**Product**
A palm-sized camera drone with four guarded propellers, flown by live video from a handset or phone.

**Who and why**
- Beginners aged 14 and up, flying at home and in calm gardens.
- Small drones bump into walls and people, and run flat in minutes. Ours must take both lightly.

**Targets**
- Size: at most 135 × 115 × 55 mm, ready to fly.
- Flying mass: at most 60 g. No payload.
- Full thrust: at least 1.4 times the weight.
- Flight: 0.12 h (7 minutes) at an average of 13 W, from a 3.7 V supply.
- Flying edge-on into a flat wall, no blade may touch it.
- The pilot's view can be set anywhere from straight ahead to straight down.
- Battery swap without tools, at most 6 N of thumb force, and no way to connect it reversed.
- Still flies after a 1 m drop onto a hard floor.
- Use at 5 to 35 °C. Control and video reach 40 m in the open.
- The battery must pass UN 38.3 for air freight.

**Must fit**
- Our current video module: board 17 × 30 mm, 1 W, with a four-pin header of 1.27 mm pitch.
- Its two 720p cameras, one for the pilot and one watching the floor to hold position. Each is 6.5 mm square and 5 mm deep with its 5 mm lens, on a flat cable.

**Volume and cost**
- 200,000 a year.
- Factory cost at most US$9 with battery, without handset, for a US$35 shelf price.

**Maker**
- A toy moulder with a circuit-board line and hand assembly.
- At most one sliding core per mould.
- At most 12 screws per drone.

---

**What 60 grams and seven minutes ask for**

I design to a flying mass of 50 g. The pieces now come to an estimated 53 g, so each rotor carries 13.3 g in hover. Seven minutes at 13 W takes 13 × 0.12 = 1.56 Wh. A 550 mAh cell holds 0.55 × 3.7 = 2.0 Wh, and 80 % of that is 1.63 Wh. A smaller cell would miss the time, and a much larger one would eat into the mass. I take a pouch cell of 16 × 44 × 8 mm and 13 g.

The other load cases are the drop, 0.053 × 9.81 × 1 = 0.52 J, possibly on one corner, and a stalled propeller.

**A narrow hull between four rings**

The cell lies lengthwise. With its case it is 19.1 mm wide, and the hull round it is 23.8 mm. The rings are 47.8 mm across, so rotors 72 mm apart leave 24.2 mm for the hull. The span is then 119.8 mm. Front and rear rotors stand 55 mm apart, which makes the length 102.8 mm.

A cell laid across would need a hull of about 48 mm, and 48 + 2 × 47.8 = 144 mm breaks the width limit. Rotors on a 55 mm square would be more compact. Their blades would then reach to 27.5 − 19.8 = 7.7 mm from the centreline, inside a hull wall that stands at 11.9 mm.

Folding arms would pack smaller. They add four joints and moving motor leads, and the fixed layout already fits the box.

**Rotors without gears**

The propellers are 39.6 mm across. The box would allow about 47 mm, which would need less power, but also larger and heavier rings. The smaller size already meets thrust and time on paper.

The cost aim decides the motors. A brushless motor lasts longer but needs three-phase drive electronics. A brushed coreless motor needs one transistor and one diode. I choose the 7 × 16 mm size at about 3 g, with the propeller pressed straight on its 0.8 mm shaft.

At full power a blade calculation gives 21.5 g of thrust per rotor at 37,000 rpm and 0.85 mN·m. The motor gives 0.64 mN·m per ampere, so 1.45 A makes 0.93 mN·m, and the difference covers its friction. The voltage also closes: 1.45 × 0.8 + 37,000 / 15,000 = 3.6 V. Four rotors lift 86 g.

The control's firmware is not part of this design. It must hold each motor to 3 A and all four to 9.5 A, below the battery connector's 10 A, and stop all four when one stays at its limit for 0.2 s.

**Rings that carry the motors**

Separate clip-on guards would add four pieces. Here the rings are the structure: hull, rings, struts and motor pods are one moulding. It is polypropylene, because it is light and bends before it cracks.

The blades turn below the ring's top edge, with a little over 2 mm from tip to ring. Three struts join each ring to its pod. The inboard one is 2.8 mm wide against 1.8 mm, because it also carries the motor leads.

Each can presses into four crush ribs, 0.1 to 0.2 mm tight on each side. A snap cap holds it from above, and a soft push-in foot closes the pod below.

**A camera that stays where it is put**

A servo would tilt the camera in flight, but it costs money and mass. The camera sits in a 12 mm drum on 3 mm stub axles, turned by a finger. Two O-rings, squeezed from 1.0 to 0.8 mm, hold the angle. A drum of about 1 g with its centre up to 5 mm off the axis needs 0.05 mN·m. I estimate 3 to 10 mN·m of friction, still to be tested. Shoulders stop the drum at level and at 90° down, and a scoop in the belly clears the lens.

**A battery that goes in one way**

The pack slides in from the tail on two rails. Its connector has two cut corners, so it cannot enter its shroud upside down. The latch is a tongue cut in the pack's own floor, with a hook that catches 0.6 mm deep. Its root lies ahead of the hook and above it, so a pull on the pack draws the hook deeper. I estimate 2.4 N on the thumb tab to free it. Pulling the pack cuts all power.

The push home sets the hook's depth. The tab's 2.4 N, 22 mm behind the root, make 2.4 × 22 / 13 = 4.1 N at the hook. With friction of 0.3, or 17°, its 31° ramp takes 4.1 × tan 48° = 4.6 N. A hook 1 mm deep would take almost 9 N.

The connector meets its blades after the ramp. Its four leaves press with 1.4 N each. Blades bevelled over 1 mm, at 14°, spread them with 4 × 1.4 × tan 31° = 3.4 N, while the hook still drags with 0.3 × 4.1 = 1.2 N. That is 4.6 N again; a bevel of 0.5 mm would make it 6.5 N.

I buy the cell with its protection board. The finished pack still has to pass the freight test.

**Boards, heat and wires**

A deck roofs the battery bay and carries the flight board. The video module stands 5.4 mm above that board, behind the nose grille and away from the cell. Thirty slots in the belly cover let air through. I estimate that the module warms by 25 K in flight and 45 K at rest.

Each pair of 0.55 mm motor leads runs in a 1.4 mm channel along its strut. Nibs narrow the channel to 1.0 mm and grip the pair. Motor plugs have two poles and lamp plugs three, so a lamp plug does not fit a motor socket. The front camera's flat cable has a slack loop for tilting. The control radio has a 31 mm wire, a quarter wave at 2.4 GHz, which stands up into the canopy.

**Moulds with one slide or none**

At 200,000 a year every plastic piece is injection moulded. Canopy, belly cover, deck, camera drum and battery case are ABS, which is stiff in thin walls and can be glued and welded. Walls are about 0.8 mm in polypropylene and 1 mm in ABS.

Edges where mould halves shut against each other lean 3°. That lets the frame form its pod windows without slides. Only the belly cover and the battery tray need a slide, one each.

**Assembly and service**

Motors, caps and feet go into the frame first. The belly cover with its camera follows, then the deck, flight board, plugs and lamps. The camera drum is laid in its half bearings, the video module is plugged in, and the canopy closes over everything. Battery and propellers come last.

Nine screws hold the drone together: five for the canopy, two for the belly cover and two for the flight board. A propeller pulls off its shaft. A motor change means taking the canopy off to reach its plug, and for a front motor the video module as well.

**Check against the brief**

The model does not yet include the new strut and foot that the 1 m drop calls for.

- **Size:** met, 119.8 × 102.8 × 47.3 mm within 135 × 115 × 55 mm.
- **Mass:** met on paper. The pieces add up to an estimated 53 g of the 60 g allowed, without the new strut and foot, to be weighed.
- **Thrust:** 86 / 53 = 1.6 times the weight by calculation, where 1.4 is asked, to be tested.
- **Flight time:** 1.63 Wh against 1.56 Wh. The margin is thin and must be tested, also at 5 °C, where a cell gives less. If it falls short, cell and bay must grow.
- **Wall contact:** met in a gentle touch, as the rings' edges stand 4.1 mm outside the blades. A fast hit isn't shown: how far a ring then bends inward has to be worked out and tested, and if it closes the 2 mm gap to the blades, it must be stiffened. The rings are open above and below, so fingers can still reach the blades there. Grilles would cost thrust and flight time, and the model has none. For now a warning to keep fingers, hair and eyes away until the blades stand still is pad-printed in white on the canopy's smooth top, between grille and power button, in letters 2 mm high. The manual repeats it. That doesn't protect a person whom the drone bumps into, so the hazard stays open: the buyer has yet to say whether open rings will do, or grilles must be added.
- **View:** met, 0 to 90°.
- **Battery swap:** no tools and one way in, met. By calculation 2.4 N free the latch and 4.6 N push the pack home, connector included. Both are under 6 N and are to be tested. The pack can rise 0.2 mm in its bay, which leaves 0.4 mm of the hook caught. Whether that holds the pack in a drop is to be tested too.
- **1 m drop:** not met on paper, and the weakest point. I estimate 7 MPa at the inboard strut's root per newton on the foot, so polypropylene yields near 4 N. Storing 0.52 J elastically at that force would take over 200 mm of travel. The strut will take a permanent bend in a hard corner landing. A heavier strut would cost mass on all four rotors. Even so, strut and foot must be redesigned for the corner landing and drop-tested before the drone is sold: with 10 mm of springy travel the force still peaks near 2 × 0.52 / 0.01 = 104 N. How to find that travel, and carry about 26 times what the strut takes now, within 60 g has still to be worked out.
- **Temperature:** to be tested. At 35 °C and standing still, the module may reach 80 °C. I need its permitted temperature from the buyer; if that is lower, the grille must grow or the firmware must soon put a resting drone in standby.
- **Radio reach and UN 38.3:** to be tested.
- **Video module and cameras:** met for the cameras, as both sit in pockets with 0.1 mm of play a side. The module plugs into a four-pin socket of 1.27 mm pitch, but its fit isn't shown. I drew its board narrowed to 12.8 mm at the tail, with three 1.2 mm holes for pegs; its drawing must confirm both, or deck and cable path must change.
- **Screws and slides:** met, nine screws of the 12 allowed and at most one slide per mould.
- **Cost:** not costed. Parts, moulds and assembly have to be priced against the US$9. Brushed motors without gears, the hand-set camera and the one-piece frame serve it.

design.py (build123d, millimetres) builds the pieces and their assembly, and ends with product, the parts list, where each made piece names the folder of its shop programs. Its other words: bodies: what moves as one, the first standing still; joins: how the copies of a body hold; joints: a tree, each at 0 in the pose drawn; after: joints that move first; holds_by: the pair that keeps a setting, or hand, or load; flexible: thin and springy; stops: copies that meet at the end of a range; followers: pushed along until they touch; cables: drawn only; order: each copy with the way it comes from, and how far; show: about six seconds of the product at work; comes_out: pulls right out; bends: pressed aside as the other moves; limbs: a latch, tab or flap that bends as part of its piece; yearly: how many are made in a year; spec: the ratings, loads, sizes and flows of such a product; turn: leaves its place by turning; drives: what moves each axis; tools: tool points with their payload; balances: it walks, flies, swims or balances; tolerances: datums, sizes and fits that matter, by piece. Part 1 of 2:

FILE: design.py
"""Mini ring-guard FPV quadcopter. Nose toward +y, feet on z = 0."""

import math
from functools import cache

from build123d import *


DRAFT = 1  # degrees
SHUT_OFF = 3  # degrees, on the edges along which a mould's halves shut
SHUT_SLOPE = math.tan(math.radians(SHUT_OFF))
PLAY = 0.1  # a side, between mouldings
PP_WALL, ABS_WALL, ROOT_R = 0.8, 0.95, 0.3  # walls and their inside fillets

# Rotors and guard rings
ROTOR_X, ROTOR_Y = 36, 27.5
RING_R, THROAT_R, RING_LOW, RING_TOP = 23.9, 21.1, 18.2, 24.8
WEB_WAIST, WEB_R = 5.6, 7.5
LUG_IN, LUG_OUT, LUG_ROOT = 21.3, 33.7, 8.5  # the lugs that tie the rings to the hull, cored from below
STRUT_ANGLES, STRUT_W, ARM_W = (120, 240), 1.8, 2.8
STRUT_UNDER = [(4, 10), (16.8, RING_LOW, 8), (21.6, RING_LOW)]  # radius, height, bend
STRUT_OVER = [(21.6, 20.4), (16, 20.4, 8), (4, 13)]
ARM_OVER = [(22.2, 23.4), (20.6, 21.4, 2.2), (16, 20.8, 8), (4, 13)]  # the inboard strut deepens toward its root
STRUT_BLEND = 0.5
WIRE_WAY, WAY_LOW, WAY_FLOOR = 1.4, 2.2, 19.4
LEAD_D, PINCH, PINCH_AT = 0.55, 1, (11, 19.5)  # nibs that grip the two motor leads under the blades

# Motor pods, caps and feet
POD_R, POD_LOW, POD_FLOOR, POD_TOP = 4.45, 1.6, 2.9, 14.1
LEAD_ROOM = 2.6  # the motor stands on a ledge round this well, which takes its leads
WINDOW_W, WINDOW_TOP, WINDOW_ANGLES = 3, 8.5, (76, 180, 284)
CHUTE_R, CHUTE_TOP = 6.1, 11.7
BARB_W, BARB_OUT, BARB_Z, LEG_ANGLES = 1.8, 0.4, 11.1, (60, 180, 300)
CAP_R, CAP_WALL, CAP_SLOT, CAP_HOOP, LEG_W, LEG_LOW, LEG_TOP = 4.35, 0.7, 1.8, 1.2, 4.4, 9.8, 15.6
CAP_BORE, CAP_HOLE, BARB_PLAY, LEG_T = 6.8, 4.6, 0.2, 0.8
FOOT_D, FOOT_H = 5.8, 1.2
FOOT_STEM, FOOT_BARB, FOOT_NECK, FOOT_TOP = 3, 3.8, 1.9, 2.3  # a push-in bumper's stem

# Size 716 coreless motor and its propeller
MOTOR_D, MOTOR_L, SHAFT_D, SHAFT_OUT = 7, 16, 0.8, 6
LEAD_R = 2.2  # the two leads leave the end cap this far from the axis
HUB_GRIP, PIN_GRIP, PLUG_GRIP = 0.05, 0.03, 0.05  # interference
HUB_BAND = 0.03  # the propeller's bore is gauged to this, either way
SEAT_LOW, SEAT_TOP = MOTOR_D + 0.04, MOTOR_D + 0.26
CRUSH, CRUSH_W, CRUSH_ANGLES = 0.1, 0.3, (32, 128, 232, 328)  # ribs in the pod's bore grip the can
MOTOR_TOP = POD_FLOOR + MOTOR_L
HUB_D, HUB_LOW, HUB_TOP = 4, 20, 25.5
BLADE_Z, BLADE_PITCH = 22.9, 25  # pitch a turn
BLADE = [(1.2, 2.2, 1.1), (3, 3.5, 0.9), (5, 4.9, 0.8), (8, 6.2, 0.75), (11, 6.7, 0.75), (14, 6.5, 0.75),
         (16.5, 5.8, 0.75), (18.2, 4.8, 0.75), (19.3, 3.2, 0.6), (19.8, 1.2, 0.4)]  # radius, width, thickness; the thickness is the least that moulds
AEROFOIL = [(0, 0.3), (0.1, 0.7), (0.25, 0.96), (0.5, 1), (0.8, 1), (0.95, 0.75)]  # shares of the chord, from the trailing edge, and of the thickness

# Fuselage. The seam runs level with the camera's axis and drops at the lugs.
SEAM, TAIL_SEAM = 28, 25.9
BELLY_Z, BELLY_SLOPE = 9.45, 8  # height under the rotors' centre, degrees


def belly_z(y):
    return BELLY_Z + y * math.tan(math.radians(BELLY_SLOPE))


# y, floor height, half width at the floor, half width at the rim
HULL = [(-43, 6, 1.6, 2.5), (-42.5, 6, 4.2, 5.8), (-41.5, 6, 6.4, 8.9), (-40, 6, 7.4, 10.5), (-38, 6, 7.8, 11.05),
        (-34, 5.2, 8.1, 11.4), (-29, belly_z(-29), 8.4, 11.75), (-22, belly_z(-22), 8.9, 11.9),
        (-10, belly_z(-10), 9.6, 11.9), (2, belly_z(2), 10.1, 11.9), (12, belly_z(12), 10.5, 11.9),
        (18, belly_z(18), 10.7, 11.9), (22, 12.7, 10.7, 11.8), (26, 13.6, 10.3, 11.3), (30, 15, 9.6, 10.4),
        (33, 17, 8.7, 9.4), (35.6, 19.6, 7.8, 8.4), (37.6, 22.7, 7, 7.5)]
# y, half width at the rim, half width and height at the shoulder, height at the crown
BACK = [(-43, 2.5, 1.7, 27.2, 27.4), (-42.5, 5.8, 4.4, 28.6, 29.3), (-41.5, 8.9, 7, 29.4, 30.7),
        (-40, 10.5, 8.5, 30.3, 32.1), (-38, 11, 8.9, 31.3, 33.3), (-34, 11.35, 8.9, 32.7, 34.9),
        (-29, 11.7, 8.8, 34.2, 36.3), (-22, 11.85, 8.6, 35.9, 38.1), (-13, 11.85, 8.1, 38.1, 40.4),
        (-4, 11.8, 7.6, 40.4, 42.7), (7, 11.75, 7.2, 43, 45.2), (12, 11.75, 7, 43.8, 45.9)]
HOOD = [(-15, 12, 8.8, 38.3, 40.7), (-4, 12, 8.4, 41.2, 43.5), (7, 12, 8, 43.7, 45.9), (15, 12, 7.8, 45, 46.9),
        (21, 11.9, 7.7, 45.7, 47.3), (26, 11.45, 7.4, 45.9, 47.1), (29.5, 10.2, 7, 45.5, 46.5),
        (32.5, 8.7, 6.7, 44.4, 45.1), (35.2, 7.4, 6.2, 42.1, 42.6), (37.3, 6.4, 5.6, 39.6, 40),
        (38.7, 5.4, 4.8, 36.8, 37.1), (39.5, 4.2, 3.6, 33, 33.3)]
HOOD_EDGE = [(0, -13.5, 30), (8.4, -11.9, 2.5), (9.5, -9.5), (11.2, 6.9), (11.5, 8.6), (14, 9)]
SKIRT_Z = 24
TAIL_CUT = [(-24.2, 0), (-24.2, 6), (-28, 11), (-32.6, RING_LOW), (-34, RING_LOW), (-38.8, 21), (-38.8, RING_TOP)]

# Nose grille and rear panel
GRILLE = [(4.6, 38.9, 1.6), (5.4, 28.2, 1.8)]
GRILLE_FLOOR, GRILLE_SILL, GRILLE_BROW = (38.1, 37.5), (31.5, 41.6), (28, 45.3)
BARS, BAR_PITCH, BAR_W = 6, 1.4, 0.8
PANEL = [(7.2, -11), (6, -29.4, 1.8)]
PANEL_DEPTH, RIB_PITCH, RIB_W = 0.3, 1.3, 0.75
TONGUE_W, TONGUE_TIP, TONGUE_ROOT, SLIT = 5.2, -19.6, -26, 0.5
TONGUE_T, TONGUE_FIELD = 0.9, [(4.4, -21.9), (4.4, -28.6, 1)]  # thinned from inside round its root

# Camera barrel, cheeks and scoop
TILT_Y, TILT_RANGE = 35.2, 90
CHEEK_R, CHEEK_X, CHEEK_EDGE = 6, 11.1, 1.3
BARREL_X, BARREL_PLAY, BARREL_WALL = 5.3, 0.2, 1.1
BEZEL_D, BEZEL_Y, HOOD_D, HOOD_DEPTH, PETAL_R = 10, 6.9, 7.3, 0.9, 7.5
STUB_D, STUB_X = 3, 7.9
ORING_CORD, ORING_SQUEEZE = 1, 0.2
STOP_X, STOP_W, STOP_R, STOP_H = 2.6, 2.4, 7.3, 1.5
SCOOP_R, SCOOP_Y = 5.3, 34
GAP_Y = 37.3  # ahead of this the gap between the lower cheeks is drafted downward
GATE_Y, GATE_W, GATE_LAP, GATE_ROOM = 39.2, 1.6, 1.1, 0.6  # the frame is gated on its cheeks' seam faces, under reliefs in the canopy
CAMERA_W, CAMERA_H, LENS_D, LENS_L = 6.5, 2.4, 5, 2.6  # module body
FLEX_SLOT, FLEX_Z = (-3.1, 2.3), 0.7  # passes the flex's tail, which is 5 wide on a neck of 3.5

# Side blisters with their lamps (3 mm T-1)
EAR = [(10, 9.4), (15.3, 6.9, 4), (15.3, -6.3, 1.6), (10, -6.3)]
EAR_H, EAR_UNDER, EAR_EDGE = 2.6, 3.2, 0.7
LED_X, LED_Y, LED_D, LED_FLANGE, LED_L = 11.4, -3.5, 3, 3.8, 5.3
LED_PAD_X, LED_PAD_W, LED_PITCH, LED_LEG = 10.35, 5.4, 2.54, 0.4
NOSE_LAMP_Y, NOSE_LAMP_Z, NOSE_LAMP_AIM, NOSE_LAMP_NECK = 22.9, 37.2, 42, 2  # behind the grille, on its own legs

# Belly cover, in its own sloping frame
BELLY = Pos(0, 0, BELLY_Z) * Rot(BELLY_SLOPE, 0, 0)
COVER_T = 1.1
COVER = [(9.3, 17), (8.8, -11), (7.8, -23.3)]
SLOT_L, SLOT_W, SLOT_PITCH, SLOT_COUNT, SLOT_MID = 3.7, 0.9, (2.9, 5.7), (6, 5), 1.7
EYE_Y, EYE_D, EYE_OUT = -16.2, 7, 1.1
TAB_X, TAB_W, TAB_L = 4.2, 1.8, 1.2
COVER_SCREW, COVER_BOSS = (5.6, COVER[-1][1] - 1, 2.4), 4.3  # driven from the tail

# Thread-forming screws 1.4; places are x, y and the height of the head's seat
SCREW_CLEAR, SCREW_PILOT, SCREW_WELL, BOSS_D = 1.6, 1.1, 2.9, 3
CHEEK_SCREW, EAR_SCREW = (8.7, 38.7, 27.1), (13.4, 0.6, 26)
TAIL_SCREW = (0, -37.5, 26.1)

# Battery module
PACK_X, PACK_LOW, PACK_TOP, PACK_FRONT, PACK_END, PACK_CORNER = 9.55, 13.5, 24.6, 16.5, -36.2, 1.4
PACK_RIM, PACK_FLOOR, PACK_FILLET = PACK_TOP - 1.1, PACK_LOW + ABS_WALL, 0.5
PACK_HEEL, PACK_TAIL, PACK_TAIL_LOW, PACK_LEAD = 12, -42.4, 20.5, (1.1, 1.9)  # the lead-in round the nose: across, along
CELL, CELL_END, CELL_PLAY = (16, 44, 8), -30.8, 0.5  # well forward, for balance; 1 above it is left for its tape and for swelling

# The latch is a tongue in the pack's floor. Its root lies ahead of the hook and above it, so a pull draws the hook deeper
LATCH_W, LATCH_Z, LATCH_NECK, LATCH_SPRING, LATCH_SLIT = 12.6, 9.6, 5.4, 10, 0.7
LATCH_ROOT, LATCH_WINDOW, LATCH_LIFT = -11.5, -23.2, 6.9  # 2.4 N on the tab lift the hook clear; the floor stops it at 5 N
SILL_Y, SILL_Z, CATCH_Y, LATCH_BITE, LATCH_PLAY = -23.3, 9.4, -25, 0.6, 0.5  # the hook swings aft as it lifts, and the play leaves room for that
PAD_X, PAD_Z = 7, 12.4  # the floor is thicker round the root
LATCH_OVER = [(LATCH_ROOT - 0.5, PACK_FLOOR), (-20.5, 13.1), (-24.5, 11.6), (PACK_END, 10.5)]
LATCH_UNDER = [(-20, 11.3), (LATCH_ROOT - 0.5, PAD_Z)]

# Battery bay. The lower camera's flex climbs the wall between the first two ribs.
BAY_PLAY, BAY_FLARE, BAY_RIBS = 0.2, 0.6, (-19.9, -13.3, 11)
RAIL_X, RAIL_W, RAIL_LOW, RAIL_TOP, RAIL_RAMP = 7.3, 0.75, 11.4, PACK_LOW - 0.05, (-28, -23.7)

# Battery connector: a jack with two cut corners, which enters its shroud one way up only
JACK_W, JACK_H, JACK_KEY, JACK_PLAY, SHROUD_WALL = 7, 4, 1, 0.05, 0.7
JACK_BACK, JACK_FACE, JACK_Z = PACK_FRONT - 2, PACK_FRONT + 3.5, PACK_RIM - JACK_H / 2
BLADE_X, BLADE_T, BLADE_W = 1.5, 0.6, 2
FORK_T, FORK_W, FORK_ROOM, FORK_SET, FORK_ROOT = 0.2, 2.4, 2.2, 0.15, JACK_BACK + 0.6

# Deck and boards
DECK_X, DECK_FRONT, DECK_END = 10.2, 22, -33.2
DECK_WINDOW, DECK_PITCH, DECK_MID = (14, 9.6), 11, -4.2
BOARD_X, BOARD_FRONT, BOARD_END, BOARD_Z, BOARD_T = 9.6, 24.3, -25, 26.4, 0.8
BOARD_TOP, BOARD_CORNER = BOARD_Z + BOARD_T, 2
BOARD_SCREW, BOARD_PEG, PEG_D = (7.2, 18.6, BOARD_TOP), (7.6, -9.7), 2
BUTTON_Y, BUTTON_H, BUTTON_TRAVEL, BUTTON_GAP, PLUNGER_D, PLUNGER_Z = -20.8, 1.6, 0.15, 0.1, 1.5, 0.6
BARO, FOAM_W, FOAM_WINDOW, FOAM_CORNER, COLLAR_T, FOAM_T = (0, -14.8), 6, 3, 0.5, 1.5, 2
ANTENNA, ANTENNA_L, ANTENNA_TURN = (0, 14.9), 31, 155
HEADER_Y = PACK_FRONT + BAY_PLAY
HEADER_PIN, HEADER_HOLE, LEAD_HOLE = (BLADE_X, JACK_FACE + 0.9), 1.3, 0.8
# Plug sockets of 1.2 pitch: x, y and the way the wires leave (0: toward the nose)
MOTOR_SOCKETS = [(-6.3, 13, 0), (6.3, 13, 0), (6.3, -20.8, 180), (-6.3, -20.8, 180)]
LED_SOCKETS = [(-6, 2.6, 180), (6, 2.6, 180)]
MOTOR_POLES, LED_POLES = 2, 3  # pole 1 is plus on all; the lamps leave the middle pole empty, and their plugs are too wide for a motor's socket
SOCKET_PITCH, SOCKET_L, SOCKET_H = 1.2, 4.4, 1.55

# The video module stands over the flight board, in the draught from the grille, on its pin header and three posts
LINK, LINK_PITCH, LINK_POLES, LINK_H, LINK_PIN, LINK_HOLE = (-BOARD_PEG[0], 7.8), 1.27, 4, 4.4, 0.4, 0.65
VIDEO = [(8.6, 13.5, 1), (8.6, -10.8), (6.4, -12.6), (6.4, -16.5, 1)]
VIDEO_Z, VIDEO_T, VIDEO_PEG, VIDEO_RIBS = BOARD_TOP + LINK_H + 1, 0.6, 1.1, (-7.4, 11.8)
VIDEO_POSTS = [BOARD_PEG, (-BOARD_PEG[0], BOARD_PEG[1]), (-LINK[0], LINK[1])]
FLEX_SOCKETS, FLEX_SOCKET = [(-3.6, 11.8, 0), (4.4, -12.9, -90)], (6.5, 2.4, 0.9)

ROTORS = [Location((x * ROTOR_X, y * ROTOR_Y, 0), (0, 0, 90 + 90 * x)) for x, y in ((-1, 1), (1, 1), (1, -1), (-1, -1))]
TILT = Pos(0, TILT_Y, SEAM)
LOW = (Align.CENTER, Align.CENTER, Align.MIN)


# ---- Sketches and plain features

def outline(points, plane=Plane.XY):
    """A polygon; a third number rounds that corner."""
    if sum(a[0] * b[1] - a[1] * b[0] for a, b in zip(points, [*points[1:], points[0]])) < 0:
        points = points[::-1]
    with BuildSketch(plane) as sketch:
        Polygon(*[p[:2] for p in points], align=None)
        for p in points:
            if len(p) > 2:
                fillet(sketch.vertices().sort_by_distance((*p[:2], 0))[0], p[2])
    return sketch.sketch


def whole(half):
    """The corners of a symmetric outline from those of its right half."""
    return [*half, *[(-p[0], *p[1:]) for p in reversed(half) if p[0]]]


def oblong(x0, x1, y0, y1, *corner):
    return [(x0, y0, *corner), (x1, y0, *corner), (x1, y1, *corner), (x0, y1, *corner)]


def post(points, z0, z1, lean=DRAFT):
    """An outline at z0, drawn up or down to z1 and narrowing by the draft."""
    with BuildPart() as prism:
        extrude(outline(points, Plane.XY.offset(z0)), amount=z1 - z0)
        if lean:
            draft(prism.faces().filter_by(lambda f: abs(f.normal_at().Z) < 0.5), Plane((0, 0, z0), z_dir=(0, 0, z1 - z0)), lean)
    return prism.part.solid()


def pin(x, y, d, z0, z1, lean=0):
    """A round post from z0 up or down to z1."""
    plane, h = Plane((x, y, z0), z_dir=(0, 0, z1 - z0)), abs(z1 - z0)
    return Solid.make_cone(d / 2, d / 2 - h * math.tan(math.radians(lean)), h, plane) if lean else Solid.make_cylinder(d / 2, h, plane)


def across(points, x0, x1):
    """A side profile (y, z), drawn from x0 to x1."""
    return Solid.extrude(outline(points, Plane.YZ.offset(x0)).face(), (x1 - x0, 0, 0))


def along(points, y0, y1):
    """A profile (x, z), drawn from y0 to y1."""
    return Solid.extrude(outline(points, Plane.XZ.offset(-y0)).face(), (0, y1 - y0, 0))


def turned(points):
    """A profile (radius, z), revolved about z."""
    return Solid.revolve(outline(points, Plane.XZ).face(), 360, Axis.Z).rotate(Axis.Z, 25)


def axle(y, z, d, x0, x1):
    return Solid.make_cylinder(d / 2, x1 - x0, Plane((x0, y, z), x_dir=(0, 0, 1), z_dir=(1, 0, 0)))


def pair(*shapes):
    """Features of the right side together with their mirror images."""
    return [s for shape in shapes for s in (shape, shape.mirror(Plane.YZ))]


# ---- Sculpted bodies

def even(rows, step=2):
    """Rows at even steps, on curves that pass through the given ones without overshoot."""
    runs = [math.hypot(b[0] - a[0], max(abs(v - u) for u, v in zip(a[1:], b[1:]))) for a, b in zip(rows, rows[1:])]
    rates = [[(v - u) / h for u, v in zip(a, b)] for a, b, h in zip(rows, rows[1:], runs)]
    slopes = [rates[0], *([2 * p * q / (p + q) if p * q > 0 else 0 for p, q in zip(a, b)] for a, b in zip(rates, rates[1:])), rates[-1]]
    out, count = [], round(sum(runs) / step)
    for i in range(count + 1):
        s, k = i * sum(runs) / count, 0
        while k < len(runs) - 1 and s > runs[k]:
            s, k = s - runs[k], k + 1
        t, h = s / runs[k], runs[k]
        out.append([(1 + 2 * t) * (1 - t) ** 2 * a + t * (1 - t) ** 2 * h * p + t * t * (3 - 2 * t) * b + t * t * (t - 1) * h * q
                    for a, b, p, q in zip(rows[k], rows[k + 1], slopes[k], slopes[k + 1])])
    return out


def inset(rows, wall, ways):
    """The rows of the face that lies wall(y) inside; ways: how each column moves inward."""
    out = []
    for k, row in enumerate(rows):
        a, b, w = rows[max(k - 1, 0)], rows[min(k + 1, len(rows) - 1)], wall(row[0])
        slopes = [(v - u) / (b[0] - a[0]) for u, v in zip(a[1:], b[1:])]
        growth = max((-s * way for s, way in zip(slopes, ways)), key=abs)
        shift = w * math.sin(math.atan(growth))
        out.append([row[0] + shift, *(v + s * shift + way * w * math.hypot(1, s) for v, s, way in zip(row[1:], slopes, ways))])
    return out


def toward(a, b, length):
    share = min(length / math.dist(a, b), 0.7)
    return tuple(p + (q - p) * share for p, q in zip(a, b))


def section(y, *curves):
    """A closed, symmetric section from the Bezier curves of its right half; the first and last cross the middle."""
    first, *sides, last = curves
    flip = lambda curve: [(-x, z) for x, z in reversed(curve)]
    loop = [flip(first) + first, *sides, last + flip(last), *[flip(c) for c in reversed(sides)]]
    return Wire([Edge.make_bezier(*[(x, y, z) for x, z in curve]) for curve in loop])


def hull_section(y, floor, foot, rim, corner, top):
    h, edge = top - floor, (foot, floor)
    bilge = (foot + 0.7 * (rim - foot), floor + 0.35 * h)
    flat, rise = (foot - corner, floor), toward(edge, bilge, corner)
    return section(y, [flat], [flat, edge, rise], [rise, bilge, (rim - 0.008 * h, floor + 0.6 * h), (rim, top)], [(rim, top)])


def canopy_section(y, rim, wide, high, crown, corner, low):
    h, edge = high - low, (wide, high)
    flank, roof = (rim - 0.01 * h - 0.2 * (rim - wide), low + 0.68 * h), (0.4 * wide, high + 1.27 * (crown - high))
    under, over = toward(edge, flank, corner), toward(edge, roof, corner)
    return section(y, [(rim, low)], [(rim, low), (rim - 0.008 * h, low + 0.4 * h), flank, under], [under, edge, over], [over, roof])


@cache
def hull(wall=0):
    """The lower body; with a wall, the room inside it."""
    rows = inset(even(HULL[4:] if wall else HULL), lambda y: wall, (1, -0.9, -1))
    return Solid.make_loft([hull_section(*row, 1.1 - wall, SEAM + 1 + wall) for row in rows])


def dome(rows, wall=lambda y: 0, corner=1.3, low=SKIRT_Z):
    return Solid.make_loft([canopy_section(*row, corner, low) for row in inset(even(rows), wall, (-1, -0.85, -0.85, -1))])


@cache
def canopy_room(share=1):
    """The room under back and hood; the wall is thicker under the ribbed panel."""
    wall = lambda y: share * (ABS_WALL + 0.05 + PANEL_DEPTH * min(max((y + 36) / 5, 0), max((-8 - y) / 5, 0), 1))
    return dome(BACK[:-1] + HOOD[3:], wall, 0.8, SKIRT_Z - 1)


def cheeks(way):
    """The drum across the nose, drafted upward (1) or downward (-1) from the seam."""
    with BuildPart() as drum:
        back = -way * (SEAM - SKIRT_Z)
        with BuildSketch(Plane.YZ):
            with BuildLine():
                ThreePointArc((-CHEEK_R, 0), (0, way * CHEEK_R), (CHEEK_R, 0))
                Polyline((CHEEK_R, 0), (CHEEK_R, back), (-CHEEK_R, back), (-CHEEK_R, 0))
            make_face()
        extrude(amount=CHEEK_X + 0.1, both=True)
        ends = drum.edges().filter_by(lambda e: abs(e.center().X) > CHEEK_X and abs(e.center().Z - back) > 0.1)
        chamfer(ends, CHEEK_EDGE + 0.1)
        lean = math.tan(math.radians(DRAFT))
        add(along(whole([(CHEEK_X + 4 * lean, -4 * way), (CHEEK_X - 7 * lean, 7 * way)]), -7, 7), mode=Mode.INTERSECT)
    return drum.part.solid().moved(TILT)


def ear(way):
    """The upper (1) or lower (-1) half of the right blister."""
    with BuildPart() as blister:
        add(post(EAR, SEAM, SEAM + (EAR_H if way > 0 else -EAR_UNDER), 0))
        chamfer(blister.edges().group_by(Axis.Z)[-1 if way > 0 else 0].filter_by(lambda e: e.center().X > EAR[0][0] + 0.1), EAR_EDGE)
    return blister.part.solid()


def seam_line(lift=0, gap=0):
    """The seam between hull and canopy as a side profile, from tail to nose."""
    tail, top, low = TAIL_SEAM + lift, SEAM + lift, RING_TOP + lift
    step = lambda z: gap - (z - RING_TOP) * SHUT_SLOPE
    return [(-60, tail), (-LUG_IN - step(tail), tail), (-LUG_IN - step(top), top), (LUG_IN + step(top), top),
            (LUG_IN + step(low), low), (LUG_OUT - step(low), low), (LUG_OUT - step(top), top), (60, top)]


def ear_pocket(way, grow=0):
    """Coring in the upper (1) or lower (-1) half of the right blister."""
    plan = [(11.9 - grow, 2.7 - grow, 0.4), (14.3 + grow, 2.7 - grow, 0.4), (14.3 + grow, 5.4 + grow, 0.8), (11.9 - grow, 7.2 + 2 * grow, 0.4)]
    return post(plan, SEAM - way * 0.3, SEAM + way * ((EAR_H if way > 0 else EAR_UNDER) - 1.2 + grow), 3)


def barrel_room():
    """The gap between the cheeks, drafted toward the seam from above and below."""
    r, x = CHEEK_R + BARREL_PLAY, BARREL_X + BARREL_PLAY
    drum = axle(TILT_Y, SEAM, 2 * r, -x - 1, x + 1)
    return (drum & along(whole([(x - 0.08, SEAM - 7), (x, SEAM), (x - 0.08, SEAM + 7)]), TILT_Y - 7, TILT_Y + 7)).solid()


def cheek_gap(grow=0):
    """The front of the gap between the lower cheeks."""
    x, low = BARREL_X + BARREL_PLAY + grow, SEAM - CHEEK_R
    return post(oblong(-x - 0.06, x + 0.06, GAP_Y, TILT_Y + 2 * CHEEK_R), low, SEAM, 0.5).cut(
        across([(GAP_Y - 1, low), (GAP_Y, low), (GAP_Y + CHEEK_R * SHUT_SLOPE, SEAM), (GAP_Y - 1, SEAM)], -CHEEK_X, CHEEK_X)).solid()


def bezel_room():
    return axle(0, 0, BEZEL_D + PLAY, 0, 10).rotate(Axis.Z, 90).moved(TILT)


def seam_seats():
    """Half in the hull and half in the canopy: the camera's bearings, the friction rings' glands and the lamps' seats."""
    gland = STUB_D + 2 * (ORING_CORD - ORING_SQUEEZE)
    return pair(axle(TILT_Y, SEAM, STUB_D + 2 * PLAY, BARREL_X, STUB_X + 0.3),
                axle(TILT_Y, SEAM, gland, BARREL_X, BARREL_X + 1.4 * ORING_CORD),
                axle(LED_Y, SEAM, LED_D + 2 * PLAY, LED_X - 2, 17),
                axle(LED_Y, SEAM, LED_FLANGE + 2 * PLAY, LED_X - PLAY, LED_X + 1 + PLAY))


# ---- Frame

def ring_profile(solid=False):
    """The bell mouth; solid: the air that it encloses, out to the middle of its wall."""
    with BuildSketch(Plane.XZ) as bell:
        with BuildLine():
            if solid:
                Polyline((THROAT_R + 0.4, RING_LOW + 2), (THROAT_R + 0.4, RING_LOW - 1), (0, RING_LOW - 1), (0, RING_TOP + 1),
                         (RING_R - 0.35, RING_TOP + 1), (RING_R - 0.35, RING_TOP - 0.2), (THROAT_R + 1.1, RING_LOW + 4.2), (THROAT_R + 0.4, RING_LOW + 2))
            else:
                Line((THROAT_R, RING_LOW), (THROAT_R + 0.7, RING_LOW))
                ThreePointArc((THROAT_R + 0.7, RING_LOW), (THROAT_R + 1.35, RING_LOW + 3.2), (RING_R, RING_TOP - 0.4))
                Polyline((RING_R, RING_TOP - 0.4), (RING_R, RING_TOP), (RING_R - 0.7, RING_TOP))
                ThreePointArc((RING_R - 0.7, RING_TOP), (THROAT_R + 0.55, RING_LOW + 3.4), (THROAT_R, RING_LOW))
        make_face()
    return bell.sketch


def wire_way():
    """The leads' channel: up the pod, along the top of the inboard strut, and through ring and lug."""
    floor = [(2, WAY_LOW), (CHUTE_R - PP_WALL - 0.1, WAY_LOW), (CHUTE_R - PP_WALL, 12.1), (16.7, WAY_FLOOR, 8), (23.2, WAY_FLOOR, 2), (26.5, 25)]
    walls = whole([(WIRE_WAY / 2 - 0.1, WAY_LOW - 1), (WIRE_WAY / 2, CHUTE_TOP), (WIRE_WAY / 2, RING_LOW + 2), (WIRE_WAY / 2 + 0.1, SEAM + 1)])
    nibs = [pin(r, s * (PINCH / 2 + 0.5), 1, CHUTE_TOP, SEAM) for r in PINCH_AT for s in (1, -1)]
    return (along([*floor, (26.5, SEAM), (2, SEAM)], -WIRE_WAY, WIRE_WAY) & across(walls, 0, 30)).solid().cut(*nibs).solid()


def strut_blend(width):
    """The flare where a strut meets the ring."""
    root, half = THROAT_R + 0.3, width / 2
    return post(whole([(half - 0.05, root - 2 * STRUT_BLEND - 0.2), (half + STRUT_BLEND, root - 0.35), (half + STRUT_BLEND, root)]), RING_LOW, WAY_FLOOR + 0.6, 3).rotate(Axis.Z, -90)


def pod_window():
    """A window toward +x. Its sides and its back lean, so it runs on through the floor's rim"""
    spread, back = WINDOW_TOP * SHUT_SLOPE, SEAT_LOW / 2 + 0.03
    opening = across(whole([(WINDOW_W / 2 + spread, 0), (WINDOW_W / 2, WINDOW_TOP, 0.6)]), 2, 6)
    return opening.cut(turned([(0, 0), (back - spread, 0), (back + spread, 2 * WINDOW_TOP), (0, 2 * WINDOW_TOP)])).solid()


@cache
def guard():
    """One ring with its three struts and motor pod; the inboard strut lies along +x."""
    bore, hole = SEAT_LOW / 2, FOOT_STEM / 2
    with BuildPart() as unit:
        add(turned([(bore - 0.1, POD_LOW), (POD_R - 0.12, POD_LOW), (POD_R, BARB_Z), (POD_R - 0.03, POD_TOP), (SEAT_TOP / 2 + 0.2, POD_TOP), (SEAT_TOP / 2, POD_TOP - 0.4), (bore, POD_FLOOR)]))
        add(post(oblong(bore + 0.2, CHUTE_R, -ARM_W / 2, ARM_W / 2), CHUTE_TOP, POD_LOW, 0.5))
        add(along(STRUT_UNDER + ARM_OVER, -ARM_W / 2, ARM_W / 2))
        with BuildPart(mode=Mode.PRIVATE) as strut:
            add(along(STRUT_UNDER + STRUT_OVER, -STRUT_W / 2, STRUT_W / 2))
            back = strut.faces().filter_by(lambda f: f.normal_at().Z > 0.5)
            chamfer(back.edges().filter_by(lambda e: abs(e.center().Y) > 0.5), 0.55)
        for angle in STRUT_ANGLES:
            add(strut.part, rotation=(0, 0, angle))
        for angle in LEG_ANGLES:
            barb = [(POD_R - 0.4, BARB_Z), (POD_R + BARB_OUT, BARB_Z), (POD_R + BARB_OUT, BARB_Z + 0.4), (POD_R - 0.4, POD_TOP - 0.1)]
            add(along(barb, -BARB_W / 2, BARB_W / 2), rotation=(0, 0, angle))
        add(turned([(hole, FOOT_H), (bore - 0.04, FOOT_H), (bore, POD_FLOOR), (LEAD_ROOM, POD_FLOOR), (LEAD_ROOM - 0.05, FOOT_NECK), (hole, FOOT_NECK)]))
        for angle in WINDOW_ANGLES:
            add(pod_window(), rotation=(0, 0, angle), mode=Mode.SUBTRACT)
        crest, back = MOTOR_D / 2 - CRUSH, POD_R - 0.6
        rib = along([(crest - 0.1, POD_FLOOR - 0.2), (back, POD_FLOOR - 0.2), (back, POD_TOP - 0.3), (crest, POD_TOP - 1.6)], -1, 1)
        rib &= across(whole([(CRUSH_W / 2 + 0.12, POD_LOW), (CRUSH_W / 2, POD_TOP)]), 0, POD_R)
        for angle in CRUSH_ANGLES:
            add(rib, rotation=(0, 0, angle))
        add(Solid.revolve(ring_profile().face(), 360, Axis.Z), rotation=(0, 0, 25))
        for angle, width in ((0, ARM_W), *[(angle, STRUT_W) for angle in STRUT_ANGLES]):
            add(strut_blend(width), rotation=(0, 0, angle))
    return unit.part


def scoop(grow=0):
    """The hollow in the belly that the lens swings into."""
    r = SCOOP_R + grow
    with BuildPart() as hollow:
        with BuildSketch(Plane.XY.offset(BELLY_Z)):
            with Locations((0, SCOOP_Y + 10)):
                SlotOverall(20 + 2 * r, 2 * r, rotation=90)
        extrude(amount=SEAM + 2 - BELLY_Z, taper=0.6)
    return hollow.part.solid()


def cover_outline(grow=0):
    (x0, front), (x1, waist), (x2, end) = COVER
    return whole([(x0 + grow, front + grow, 0.8), (x1 + grow, waist), (x2 + grow, end - grow, 0.8)])


def belly_opening(depth=COVER_T + 0.05):
    face = outline(cover_outline(PLAY)).face().moved(BELLY * Pos(0, 0, COVER_T / 2)).translate((0, 0, -2))
    return Solid.extrude(face, (0, 0, 2 + depth - COVER_T / 2))


def cover_seat():
    """The wall on the sill that the belly cover's right screw clamps."""
    x, y, z = COVER_SCREW
    end, top = COVER[-1][1], z + SCREW_WELL / 2
    return BELLY * across([(y - 0.7, 0.3), (end, 0.3), (end, top), (y, top)], x - 2.2, 13)


def cover_seat_rooms(grow=0):
    """Round that wall: room for the screw's head, room for the cover's boss, and a slot for the shank."""
    x, y, z = COVER_SCREW
    end, r, top = COVER[-1][1], SCREW_CLEAR / 2 + grow, z + SCREW_WELL / 2
    way = [(x - 1.75, -1), (x + 1.75, -1), (x + 1.6, top), (x - 1.6, top)]
    slot = [(x - r, z - r, r - 0.05), (x + r, z - r, r - 0.05), (x + r + 0.05, top + 1), (x - r - 0.05, top + 1)]
    return [BELLY * along(way, y - 6, y), BELLY * along(way, end, end + 1), BELLY * along(slot, y, end + 0.5)]


def hull_pockets(grow=0):
    """Coring in the lower cheeks and the blisters, and the catch in the sill."""
    top, hook, half = SILL_Z + 0.2 + grow, SILL_Z - LATCH_BITE - 0.2, LATCH_NECK / 2 + BAY_PLAY + PLAY
    catch = [(CATCH_Y - grow, top), (CATCH_Y + 0.03 - grow, hook - grow), (CATCH_Y + 0.8 - grow, hook - 0.8 - grow), (SILL_Y + 0.5, hook - 0.8 - grow), (SILL_Y + 0.5, top)]
    cheek = post(oblong(STUB_X + 0.2 - grow, CHEEK_X - 1 + grow, TILT_Y - 2.4 - grow, TILT_Y + 1.2 + grow, 0.4), SEAM + 1, SEAM - 4 - grow)
    return [*pair(cheek, ear_pocket(-1, grow)), across(catch, -half - grow, half + grow)]


def lamp_pad(z0, z1):
    return post(oblong(LED_PAD_X - 0.08, 13, LED_Y - LED_PAD_W / 2, LED_Y + LED_PAD_W / 2), z0, z1, 0.5)


def bay_rail():
    """The pack's right rail: a ramp at the mouth, then a bridge over the flex and the cooling slots."""
    (start, level), foot, end = RAIL_RAMP, BAY_RIBS[0] + 0.5, BAY_RIBS[-1]
    side = [(start - 1, 5), (start - 1, 10.4), (level, RAIL_TOP), (end, RAIL_TOP), (end, RAIL_LOW), (foot, RAIL_LOW), (foot, 5)]
    return (across(side, RAIL_X - 1, RAIL_X + 2) & post(oblong(RAIL_X - 0.08, RAIL_X + RAIL_W + 0.04, start - 2, end + 1), 4, RAIL_TOP + 1, 0.5)).solid()


def hull_fittings():
    """What stands inside the hull: the pack's rails, guides and stops, deck ledges, screw bosses, the latch's sill and the scoop's wall."""
    ledge = PACK_X + BAY_PLAY
    x, y, _ = BOARD_SCREW
    right = [post([(ledge - 0.1, rib + 0.5), (ledge - 0.1, rib), (ledge + 0.3, rib - 0.5), (13, rib - 0.5), (13, rib + 0.5)], RAIL_TOP - 1, RING_TOP, 0.5) for rib in BAY_RIBS]
    right += [post(oblong(RAIL_X + 0.2, 13, rib - 0.55, rib + 0.55), belly_z(rib) + 0.4, RAIL_TOP, 0.5) for rib in (*BAY_RIBS, SLOT_MID - SLOT_PITCH[1] / 2)]
    right += [bay_rail(), post(oblong(RAIL_X + 0.2, 13, RAIL_RAMP[0], BAY_RIBS[0]), 5, SILL_Z + 0.8, 0),
              pin(x, y, BOSS_D + 0.2, belly_z(y) + 0.3, RING_TOP, 0.5),
              post(oblong(x - 0.5, x + 0.5, PACK_FRONT, y), belly_z(y) + 0.2, PACK_TOP - 3, 0.5),
              post(oblong(ledge, 13, DECK_END - 1, DECK_END + 2.5), RING_LOW - 3, RING_TOP, 0.5),
              lamp_pad(RING_LOW - 1, SEAM + 0.5), cover_seat()]
    return [*pair(*right), post(oblong(-12, 12, -28, SILL_Y + 0.05), 4, SILL_Z, 0.6), scoop(PP_WALL)]


def bay_mouth():
    """The flare on the wall ends that leads the pack in."""
    x, y = PACK_X + BAY_PLAY, TAIL_CUT[-1][0]
    return post(whole([(x - 0.2, y + 2 * BAY_FLARE + 0.5), (x + BAY_FLARE + 0.15, y - 0.1), (x + BAY_FLARE + 0.15, y - 1)]), RING_LOW, RING_TOP, 0.5)


@cache
def make_frame():
    with BuildPart() as room:
        add(hull(PP_WALL))
        add(post(oblong(-14, 14, DECK_END - 0.4, TILT_Y - 3.4), SEAM + 3, 0, 0.6), mode=Mode.INTERSECT)
        add(hull_fittings(), mode=Mode.SUBTRACT)
    with BuildPart() as lug:
        add(across(whole([((LUG_OUT - LUG_IN) / 2, RING_TOP), ((LUG_OUT - LUG_IN) / 2 - 0.08, RING_LOW)]), 19, ROTOR_X - LUG_ROOT))
        for s in (1, -1):
            rib, end, roof = ARM_W / 2 + PLAY, (LUG_OUT - LUG_IN) / 2 - PP_WALL, RING_TOP - PP_WALL - 0.2
            add(across([(s * rib, RING_LOW - 1), (s * end, RING_LOW - 1), (s * (end - 0.08), roof, ROOT_R), (s * (rib + 1.2), roof, ROOT_R), (s * (rib + 0.05), roof - 1.8)], 18, ROTOR_X), mode=Mode.SUBTRACT)
        add(Solid.revolve(ring_profile(True).face(), 360, Axis.Z), rotation=(0, 0, 90), mode=Mode.SUBTRACT)
    with BuildPart() as web:
        with BuildSketch(Plane.XY.offset(RING_TOP)):
            Rectangle(2 * WEB_WAIST, 2 * WEB_WAIST)
            with GridLocations(WEB_WAIST + 2 * WEB_R, 0, 2, 1):
                Circle(WEB_R, mode=Mode.SUBTRACT)
        extrude(amount=-PP_WALL)
        with GridLocations(0, 2 * ROTOR_Y, 1, 2):
            add(Solid.revolve(ring_profile(True).face(), 360, Axis.Z), mode=Mode.SUBTRACT)
    with BuildPart() as frame:
        # Hull with its cheeks, open under the tail
        add(hull())
        add(cheeks(-1))
        add(across([*seam_line(), (60, 40), (-60, 40)], -20, 20), mode=Mode.SUBTRACT)
        add(across([*TAIL_CUT, (-50, RING_TOP), (-50, 0)], -20, 20), mode=Mode.SUBTRACT)
        add(pair(ear(-1)))
        with Locations(*ROTORS):
            add(lug.part)
        add(room.part, mode=Mode.SUBTRACT)
        bay = whole([(PACK_X + BAY_PLAY, RING_TOP), (PACK_X + BAY_PLAY + 0.1, PACK_LOW)])
        add([along(bay, -50, DECK_END - 0.1), bay_mouth()], mode=Mode.SUBTRACT)
        add(post(oblong(STOP_X + 0.2, STOP_X + STOP_W, TILT_Y - STOP_R - 0.2, SCOOP_Y - 3), BELLY_Z, SEAM, 0.5) & hull())  # the tilt stop
        add([scoop(), barrel_room(), cheek_gap(), belly_opening(), *hull_pockets(), *pair(*cover_seat_rooms())], mode=Mode.SUBTRACT)
        # Rings, webs and the ways for the motor leads
        with Locations(*ROTORS):
            add(guard())
        with GridLocations(2 * ROTOR_X, 0, 2, 1):
            add(web.part)
        with Locations(*ROTORS):
            add(wire_way(), mode=Mode.SUBTRACT)
        add(seam_seats(), mode=Mode.SUBTRACT)
        # Screw wells, from below
        x, y, z = TAIL_SCREW
        add(pin(x, y, SCREW_WELL + 2 * PP_WALL, TAIL_SEAM, z + PP_WALL))
        for x, y, z in screw_places():
            add([pin(x, y, SCREW_WELL + 0.1, z - 6, z, 0.5), pin(x, y, SCREW_CLEAR, z, SEAM + 1)], mode=Mode.SUBTRACT)
        x, y, z = EAR_SCREW
        add(pair(pin(x, y, SCREW_WELL - 0.2, z + 0.7, SEAM)), mode=Mode.SUBTRACT)
        x, y, _ = BOARD_SCREW
        add(pair(pin(x, y, SCREW_PILOT + 0.05, RING_TOP, RING_TOP - 4.3, 0.6)), mode=Mode.SUBTRACT)
    return frame.part


def screw_places():
    """The five screws that hold the canopy."""
    return [(s * x, y, z) for x, y, z in (CHEEK_SCREW, EAR_SCREW) for s in (1, -1)] + [TAIL_SCREW]


def pilot_depth(y):
    return {EAR_SCREW[1]: 4, CHEEK_SCREW[1]: 4.6, TAIL_SCREW[1]: 5.8}[y]


# ---- Canopy

def grille_well(grow=0):
    """The recess in the nose, down to its sloping floor; grown, the wall around it."""
    (x0, front, r0), (x1, back, r1) = GRILLE
    plan = whole([(x0 + grow, front + grow, r0 + grow), (x1 + grow, back - grow, r1 + grow)])
    (y0, z0), (y1, z1), (y2, z2) = GRILLE_FLOOR, GRILLE_SILL, GRILLE_BROW
    rise, drop = (z1 - z0) / (y0 - y1), 1.25 * grow
    floor = [(y0 + 3, z0 - 3 * rise - drop), (y1, z1 - drop), (y2, z2 - drop), (y2 - 2, z2 - drop), (y2 - 2, 55), (y0 + 3, 55)]
    return (post(plan, 48, 33, 2.5) & across(floor, -10, 10)).solid()


def grille_slots():
    (y1, z1), back = GRILLE_SILL, GRILLE[1][1]
    edges = [(k - (BARS - 1) / 2) * BAR_PITCH for k in range(BARS)]
    spans = zip([-4.6] + [x + BAR_W / 2 for x in edges], [x - BAR_W / 2 for x in edges] + [4.6])
    return [post(oblong(a, b, back + (1 if max(-a, b) > 4 else 0.35), y1 - 0.1), z1 - 3, 50, 0) for a, b in spans]


def stroke(points, width):
    """A bent line of that width, with round ends."""
    return Face(Wire.make_polygon(points, close=False).offset_2d(width / 2))


def panel_grooves():
    """The rear panel's field, less its straight and chevron ribs."""
    with BuildSketch() as field:
        add(outline(whole(PANEL)))
        for s in (1, -1):
            for k in range(5):
                x = (k + 0.5) * RIB_PITCH
                knee, start, end = TONGUE_TIP - 1.5 - 0.25 * k, -13.9 + 0.05 * k * k, -28.5 + 0.04 * k * k
                if k == 0:
                    add(stroke([(s * x, start), (s * x, end)], RIB_W), mode=Mode.SUBTRACT)
                    continue
                add(stroke([(s * x, start), (s * x, TONGUE_TIP + 0.2 + RIB_PITCH * (k - 1))], RIB_W), mode=Mode.SUBTRACT)
                reach = 5.9 - x
                add(stroke([(s * (x - 0.4 * (k == 4)), end), (s * (x - 0.4 * (k == 4)), knee), (s * 5.9, knee + reach + 0.4 * (k == 4))], RIB_W), mode=Mode.SUBTRACT)
    return field.sketch


def tongue_slit():
    x = TONGUE_W / 2
    line = whole([(x, TONGUE_ROOT), (x, TONGUE_TIP - 2.4), (x + 0.6, TONGUE_TIP - 1.2), (x - 0.7, TONGUE_TIP)])
    return Solid.extrude(stroke(line, SLIT).moved(Pos(0, 0, 33)), (0, 0, 10))


def tongue_relief(wall=TONGUE_T):
    return (dome(BACK, lambda y: wall) & post(whole(TONGUE_FIELD), 34, 42, 3)).solid()


def canopy_pockets(grow=0):
    """Coring in the blisters and the upper cheeks, and the reliefs over the frame's gates."""
    gate_x, gate_y = BARREL_X + BARREL_PLAY + GATE_LAP + 0.4 + grow, GATE_W / 2 + 0.4 + grow
    x0, x1, y0, y1 = STUB_X + 0.2 - grow, CHEEK_X - 1.3 + grow, TILT_Y - 3.9 - grow, TILT_Y + 1.6 + grow
    return pair(ear_pocket(1, grow),
                post([(x0 - 1.5, y0), (x1, y0, 0.5), (x1, y1, 0.5), (x0, y1, 0.5), (x0, y0 + 2.4), (x0 - 1.5, y0 + 0.9)], SKIRT_Z, SEAM + 2.5 + grow),
                post(oblong(BARREL_X, x1 - 0.3, y0 + 0.3, TILT_Y), SKIRT_Z, SEAM + grow, 0),
                post(oblong(BARREL_X - 0.5, gate_x, GATE_Y - gate_y, GATE_Y + gate_y, ROOT_R), SEAM - 0.3, SEAM + GATE_ROOM + grow, SHUT_OFF))


def lead_notches():
    """Where the motor leads pass the canopy's skirt."""
    top, half = SEAM - 0.3, WIRE_WAY / 2 - 0.05
    notch = across(whole([(half + (top - SKIRT_Z) * SHUT_SLOPE, SKIRT_Z), (half, top)]), -14, 14)
    return [Pos(0, s * ROTOR_Y) * notch for s in (1, -1)]


@cache
def canopy_skin():
    with BuildPart() as hood:
        add(dome(HOOD, low=SKIRT_Z + 0.3))
        add(post(whole([*HOOD_EDGE, (14, -20)]), 20, 55, 0), mode=Mode.SUBTRACT)
    with BuildPart() as panel:
        extrude(panel_grooves().moved(Pos(0, 0, 32)), amount=12)
        add(dome(BACK, lambda y: PANEL_DEPTH), mode=Mode.SUBTRACT)
    with BuildPart() as skin:
        add(dome(BACK))
        add(panel.part, mode=Mode.SUBTRACT)
        add(hood.part)
        add(cheeks(1))
        add(across([*seam_line(gap=0.05), (60, 0), (-60, 0)], -20, 20), mode=Mode.SUBTRACT)
        add(pair(ear(1)))
        add(grille_well(), mode=Mode.SUBTRACT)
    return skin.part

@cache
def make_canopy():
    stop_y = TILT_Y + STOP_H
    with BuildPart() as room:
        add([canopy_room(), tongue_relief()])
        add(grille_well(ABS_WALL), mode=Mode.SUBTRACT)
        # Tail boss, the button's post, ribs that hold the deck down, and the tilt stop
        x, y, z = TAIL_SCREW
        add([pin(x, y, BOSS_D + 0.15, 36, z + PP_WALL, 0.5), pin(0, BUTTON_Y, 2, 40, BOARD_TOP + BUTTON_H + BUTTON_GAP, 1),
             post(oblong(STOP_X - 0.1, 7, stop_y - 0.07, 41), 38, SEAM + CHEEK_R - 1),
             *pair(lamp_pad(38, SEAM - 0.5), post(oblong(DECK_X - 1.6, 13, DECK_END + 1, DECK_END + 2.1), 35, TAIL_SEAM, 0.5))], mode=Mode.SUBTRACT)
    with BuildPart() as canopy:
        add(canopy_skin())
        add(room.part, mode=Mode.SUBTRACT)
        add([barrel_room(), bezel_room(), *seam_seats(), *canopy_pockets()], mode=Mode.SUBTRACT)
        # Grille with its bars
        add(grille_slots(), mode=Mode.SUBTRACT)
        (y1, z1), (y2, z2) = GRILLE_SILL, GRILLE_BROW
        with GridLocations(BAR_PITCH, 0, BARS, 1):
            add(across([(y1 + 0.5, z1 - 0.6), (y1 + 0.1, z1 + 0.7, 0.5), (y2 + 0.2, z2 + 0.7), (y2 + 0.2, z2 - 0.8), (y1, z1 - 0.6)], -BAR_W / 2, BAR_W / 2))
        add(tongue_slit(), mode=Mode.SUBTRACT)
        add(lead_notches(), mode=Mode.SUBTRACT)
        # Ribs that hold both boards on their posts
        roof, edge, y = canopy_room(0.5), VIDEO[0][0], VIDEO_RIBS[0]
        add(pair(post(oblong(edge + PLAY, DECK_X + 0.75, y - 0.55, y + 0.55), 38, BOARD_TOP + PLAY, 0.5) & roof))
        for y in VIDEO_RIBS:
            add(pair(post(oblong(edge - 1.3, DECK_X + 0.75, y - 0.6, y + 0.6), 46, VIDEO_Z + VIDEO_T + PLAY, 0.5) & roof))
        # Spigots and pilot holes
        x, y, z = EAR_SCREW
        add(pair(pin(x, y, SCREW_WELL - 0.3, z + 0.7, SEAM)))
        for x, y, z in screw_places():
            add(pin(x, y, SCREW_PILOT, z, z + pilot_depth(y)), mode=Mode.SUBTRACT)
    return canopy.part


# ---- Belly cover and deck

def cover_pilots():
    x, _, z = COVER_SCREW
    return pair(Solid.make_cylinder(SCREW_PILOT / 2, COVER_BOSS - 0.8, Plane((x, COVER[-1][1], z), z_dir=(0, 1, 0))))


def make_belly_cover():
    seat = LENS_L - EYE_OUT + 0.2
    with BuildPart() as cover:
        extrude(outline(cover_outline()), amount=COVER_T)
        # Lens boss outside, the camera's pocket inside
        with BuildSketch():
            with Locations((0, EYE_Y)):
                Circle(EYE_D / 2)
        extrude(amount=-EYE_OUT, taper=3)
        with BuildSketch(Plane.XY.offset(COVER_T)):
            with Locations((0, EYE_Y)):
                RectangleRounded(CAMERA_W + 2.5, CAMERA_W + 2.5, 1.2)
        extrude(amount=seat + 0.8 - COVER_T)
        fillet([face.inner_wires()[0].edges() for face in cover.faces().sort_by(SortBy.AREA)[-2:]], ROOT_R)
        with Locations((0, EYE_Y, seat)):
            Box(CAMERA_W + 2 * PLAY, CAMERA_W + 2 * PLAY, 3, align=LOW, mode=Mode.SUBTRACT)
            Cylinder(LENS_D / 2 + PLAY, 10, mode=Mode.SUBTRACT)
        # Cooling slots
        with BuildSketch():
            with Locations((0, SLOT_MID)):
                with GridLocations(*SLOT_PITCH, *SLOT_COUNT):
                    SlotOverall(SLOT_L, SLOT_W, rotation=90)
        extrude(amount=COVER_T, mode=Mode.SUBTRACT)
        # Two tabs that tuck over the hull's floor, two bosses for the screws at the rear
        front, over = COVER[0][1], PP_WALL + 0.2
        tab = [(front - 1.3, 0.5), (front, 0.5), (front, over), (front + TAB_L - 0.3, over), (front + TAB_L, over + 0.25),
               (front + TAB_L, over + COVER_T), (front - 0.5, over + COVER_T), (front - 1.3, over + 0.3)]
        add(pair(across(tab, TAB_X - TAB_W / 2, TAB_X + TAB_W / 2)))
        (x, _, z), end, r = COVER_SCREW, COVER[-1][1], BOSS_D / 2
        add(pair(along([(x - r, COVER_T), (x + r, COVER_T), (x + r - 0.05, z + r + 0.1, 0.8), (x - r + 0.05, z + r + 0.1, 0.8)], end, end + COVER_BOSS)))
        add(cover_pilots(), mode=Mode.SUBTRACT)
    return cover.part


def make_deck():
    """The battery bay's roof, which carries the flight board and the video module"""
    x, y, _ = BOARD_SCREW
    key, notch, gap = LED_PAD_W / 2 + PLAY, DECK_X - 2.2, JACK_W / 2 + SHROUD_WALL + 0.4
    edge = [(gap, ANTENNA[1] - 1.5, 0.5), (gap, DECK_FRONT, 0.5), (DECK_X, DECK_FRONT, 1.5), (DECK_X, LED_Y + key + 2),
            (DECK_X + 0.6, LED_Y + key + 1.4), (DECK_X + 0.6, LED_Y + key), (DECK_X, LED_Y + key), (DECK_X, LED_Y - key), (DECK_X + 0.6, LED_Y - key),
            (DECK_X + 0.6, LED_Y - key - 1.4), (DECK_X, LED_Y - key - 2), (DECK_X, 2 - ROTOR_Y), (notch, 2 - ROTOR_Y, 0.5), (notch, -2 - ROTOR_Y, 0.5),
            (DECK_X, -2 - ROTOR_Y), (DECK_X, DECK_END, 0.5)]
    with BuildPart() as deck:
        with BuildSketch(Plane.XY.offset(RING_TOP)):
            add(outline(whole(edge)))
            with Locations((0, DECK_MID)):
                with GridLocations(0, DECK_PITCH, 1, 3):
                    RectangleRounded(*DECK_WINDOW, 1.5, mode=Mode.SUBTRACT)
            with Locations((LINK[0] + 0.6, LINK[1])):
                RectangleRounded(3, LINK_POLES * LINK_PITCH + 0.6, 0.5, mode=Mode.SUBTRACT)  # clears the link socket's tails
        extrude(amount=TAIL_SEAM - RING_TOP)
        add(pair(pin(x, y, BOSS_D + 0.4, TAIL_SEAM, BOARD_Z), pin(*BOARD_PEG, BOSS_D, RING_TOP, BOARD_Z)))
        for at in VIDEO_POSTS:
            add([pin(*at, PEG_D + 0.03, RING_TOP, VIDEO_Z, 0.5), pin(*at, VIDEO_PEG, VIDEO_Z, VIDEO_Z + VIDEO_T + 0.6)])
        chamfer(deck.edges().group_by(Axis.Z)[-1], 0.3)
        add(pin(0, BUTTON_Y, 2, RING_TOP, BOARD_Z))
        add(pair(pin(x, y, SCREW_CLEAR, RING_TOP, BOARD_Z)), mode=Mode.SUBTRACT)
    return deck.part


# ---- Motor cap, foot and propellers

def leg_outline():
    """A leg toward +x, seen from outside: the loop that takes the barb."""
    top, bar, half = LEG_TOP + 1, BARB_Z - BARB_PLAY, BARB_W / 2 + PLAY
    spread = (top - LEG_LOW) / 2 * SHUT_SLOPE
    leg = across(whole([(LEG_W / 2 + spread, LEG_LOW, 0.6), (LEG_W / 2 - spread, top)]), 0, 7)
    return leg.cut(across(whole([(half, bar), (half + (top - bar) * SHUT_SLOPE, top)]), 0, 7)).solid()


def cap_bore(z):
    """The radius of the cap's bore, which closes on the motor's shoulder."""
    return CAP_BORE / 2 + (MOTOR_TOP - z) * SHUT_SLOPE


def make_motor_cap():
    mouth, top, leg = cap_bore(POD_TOP + 0.4), MOTOR_TOP + CAP_WALL, POD_R + 0.08
    with BuildPart() as legs:
        add(turned([(leg + 0.25, LEG_LOW), (leg + LEG_T + 0.1, LEG_LOW), (leg + LEG_T, LEG_TOP - 0.7), (CAP_R - 0.2, LEG_TOP + 0.3),
                    (CAP_R - 0.2, POD_TOP + 0.05), (leg - 0.02, POD_TOP + 0.05), (leg + 0.02, LEG_LOW + 0.5)]))
        add(leg_outline(), mode=Mode.INTERSECT)
    with BuildPart() as cap:
        add(turned([(mouth + 0.2, POD_TOP + 0.05), (CAP_R, POD_TOP + 0.05), (CAP_R - 0.06, top, 0.3), (CAP_HOLE / 2, top), (CAP_HOLE / 2, MOTOR_TOP),
                    (CAP_BORE / 2, MOTOR_TOP, ROOT_R), (mouth, POD_TOP + 0.4)]))
        for angle in (0, *STRUT_ANGLES):
            add(across(whole([(CAP_SLOT / 2, POD_TOP + CAP_HOOP), (CAP_SLOT / 2 + 0.1, top + 1)]), 3, 6), rotation=(0, 0, angle), mode=Mode.SUBTRACT)
        for angle in LEG_ANGLES:
            add(legs.part, rotation=(0, 0, angle))
    return cap.part


def make_foot():
    with BuildPart() as foot:
        with BuildSketch(Plane.XZ):
            Polygon((0, 0), (FOOT_D / 2 - 0.2, 0), (FOOT_D / 2, 0.2), (FOOT_D / 2, FOOT_H), (FOOT_STEM / 2, FOOT_H), (FOOT_STEM / 2, FOOT_NECK),
                    (FOOT_BARB / 2, FOOT_NECK), (FOOT_STEM / 2 - 0.1, FOOT_TOP), (0, FOOT_TOP), align=None)
        revolve(axis=Axis.Z)
    return foot.part


def camber_line(radius, width, hand):
    """Trailing edge, control point and leading edge (x, z) of a blade's section; hand 1 turns clockwise."""
    slope = min(BLADE_PITCH / (2 * math.pi * radius), 0.6)
    return [(hand * share * width, BLADE_Z + share * width * slope + arch * width) for share, arch in ((-0.5, -0.02), (0.12, 0.07), (0.5, -0.02))]


def blade(hand):
    """A cambered aerofoil with a round nose and a thin trailing edge."""
    ahead = [math.sqrt(1 - place) for place, _ in AEROFOIL]
    sections = []
    for radius, width, thick in BLADE:
        line = Edge.make_bezier(*[(x, radius, z) for x, z in camber_line(radius, width, hand)])
        over, under = ([line @ place + Vector(0, 0, way * share * thick / 2 / abs((line % place).X)) for place, share in AEROFOIL] for way in (1, -1))
        skin = Edge.make_spline([*over, line @ 1, *under[::-1]], parameters=[*(-u for u in ahead), 0, *ahead[::-1]])
        sections.append(Wire([skin, Edge.make_line(under[0], over[0])]))
    return Solid.make_loft(sections)


def propeller(hand):
    with BuildPart() as prop:
        bore, r, seat = (SHAFT_D - HUB_GRIP) / 2, HUB_D / 2, MOTOR_TOP + SHAFT_OUT  # the shaft's end sets the height
        add(turned([(bore + 0.2, HUB_LOW), (r - 0.25, HUB_LOW), (r, HUB_LOW + 1.2), (r, HUB_TOP, 1.5), (0, HUB_TOP), (0, seat), (bore, seat), (bore, HUB_LOW + 0.3)]))
        with PolarLocations(0, 2):
            add(blade(hand))
    return prop.part


def make_propeller_cw():
    return propeller(1)


def make_propeller_ccw():
    return propeller(-1)


# ---- Camera barrel, about its tilt axis

def barrel_half(way):
    """The drum's front (1) or rear (-1) shell with its half of the stub axles."""
    side = lambda x: post(whole([(x, 0), (x - 0.14, way * 8)]), -8, 8, 0)
    with BuildPart() as half:
        add(axle(0, 0, 2 * CHEEK_R, -BARREL_X - 1, BARREL_X + 1) & side(BARREL_X))
        with BuildPart(mode=Mode.PRIVATE) as stubs:
            add(axle(0, 0, STUB_D, -STUB_X, STUB_X))
            chamfer(stubs.edges().filter_by(GeomType.CIRCLE), 0.3)
        add(stubs.part & side(STUB_X + 1))
        with BuildPart(mode=Mode.SUBTRACT) as hollow:
            add(axle(0, 0, 2 * (CHEEK_R - BARREL_WALL), -BARREL_X, BARREL_X) & side(BARREL_X - BARREL_WALL))
            fillet(hollow.edges().filter_by(GeomType.LINE, reverse=True), ROOT_R)
    return half.part


CAMERA_BACK = BEZEL_Y - 0.4 - LENS_L - CAMERA_H
FORWARD = Plane(origin=(0, 0, 0), x_dir=(1, 0, 0), z_dir=(0, 1, 0))
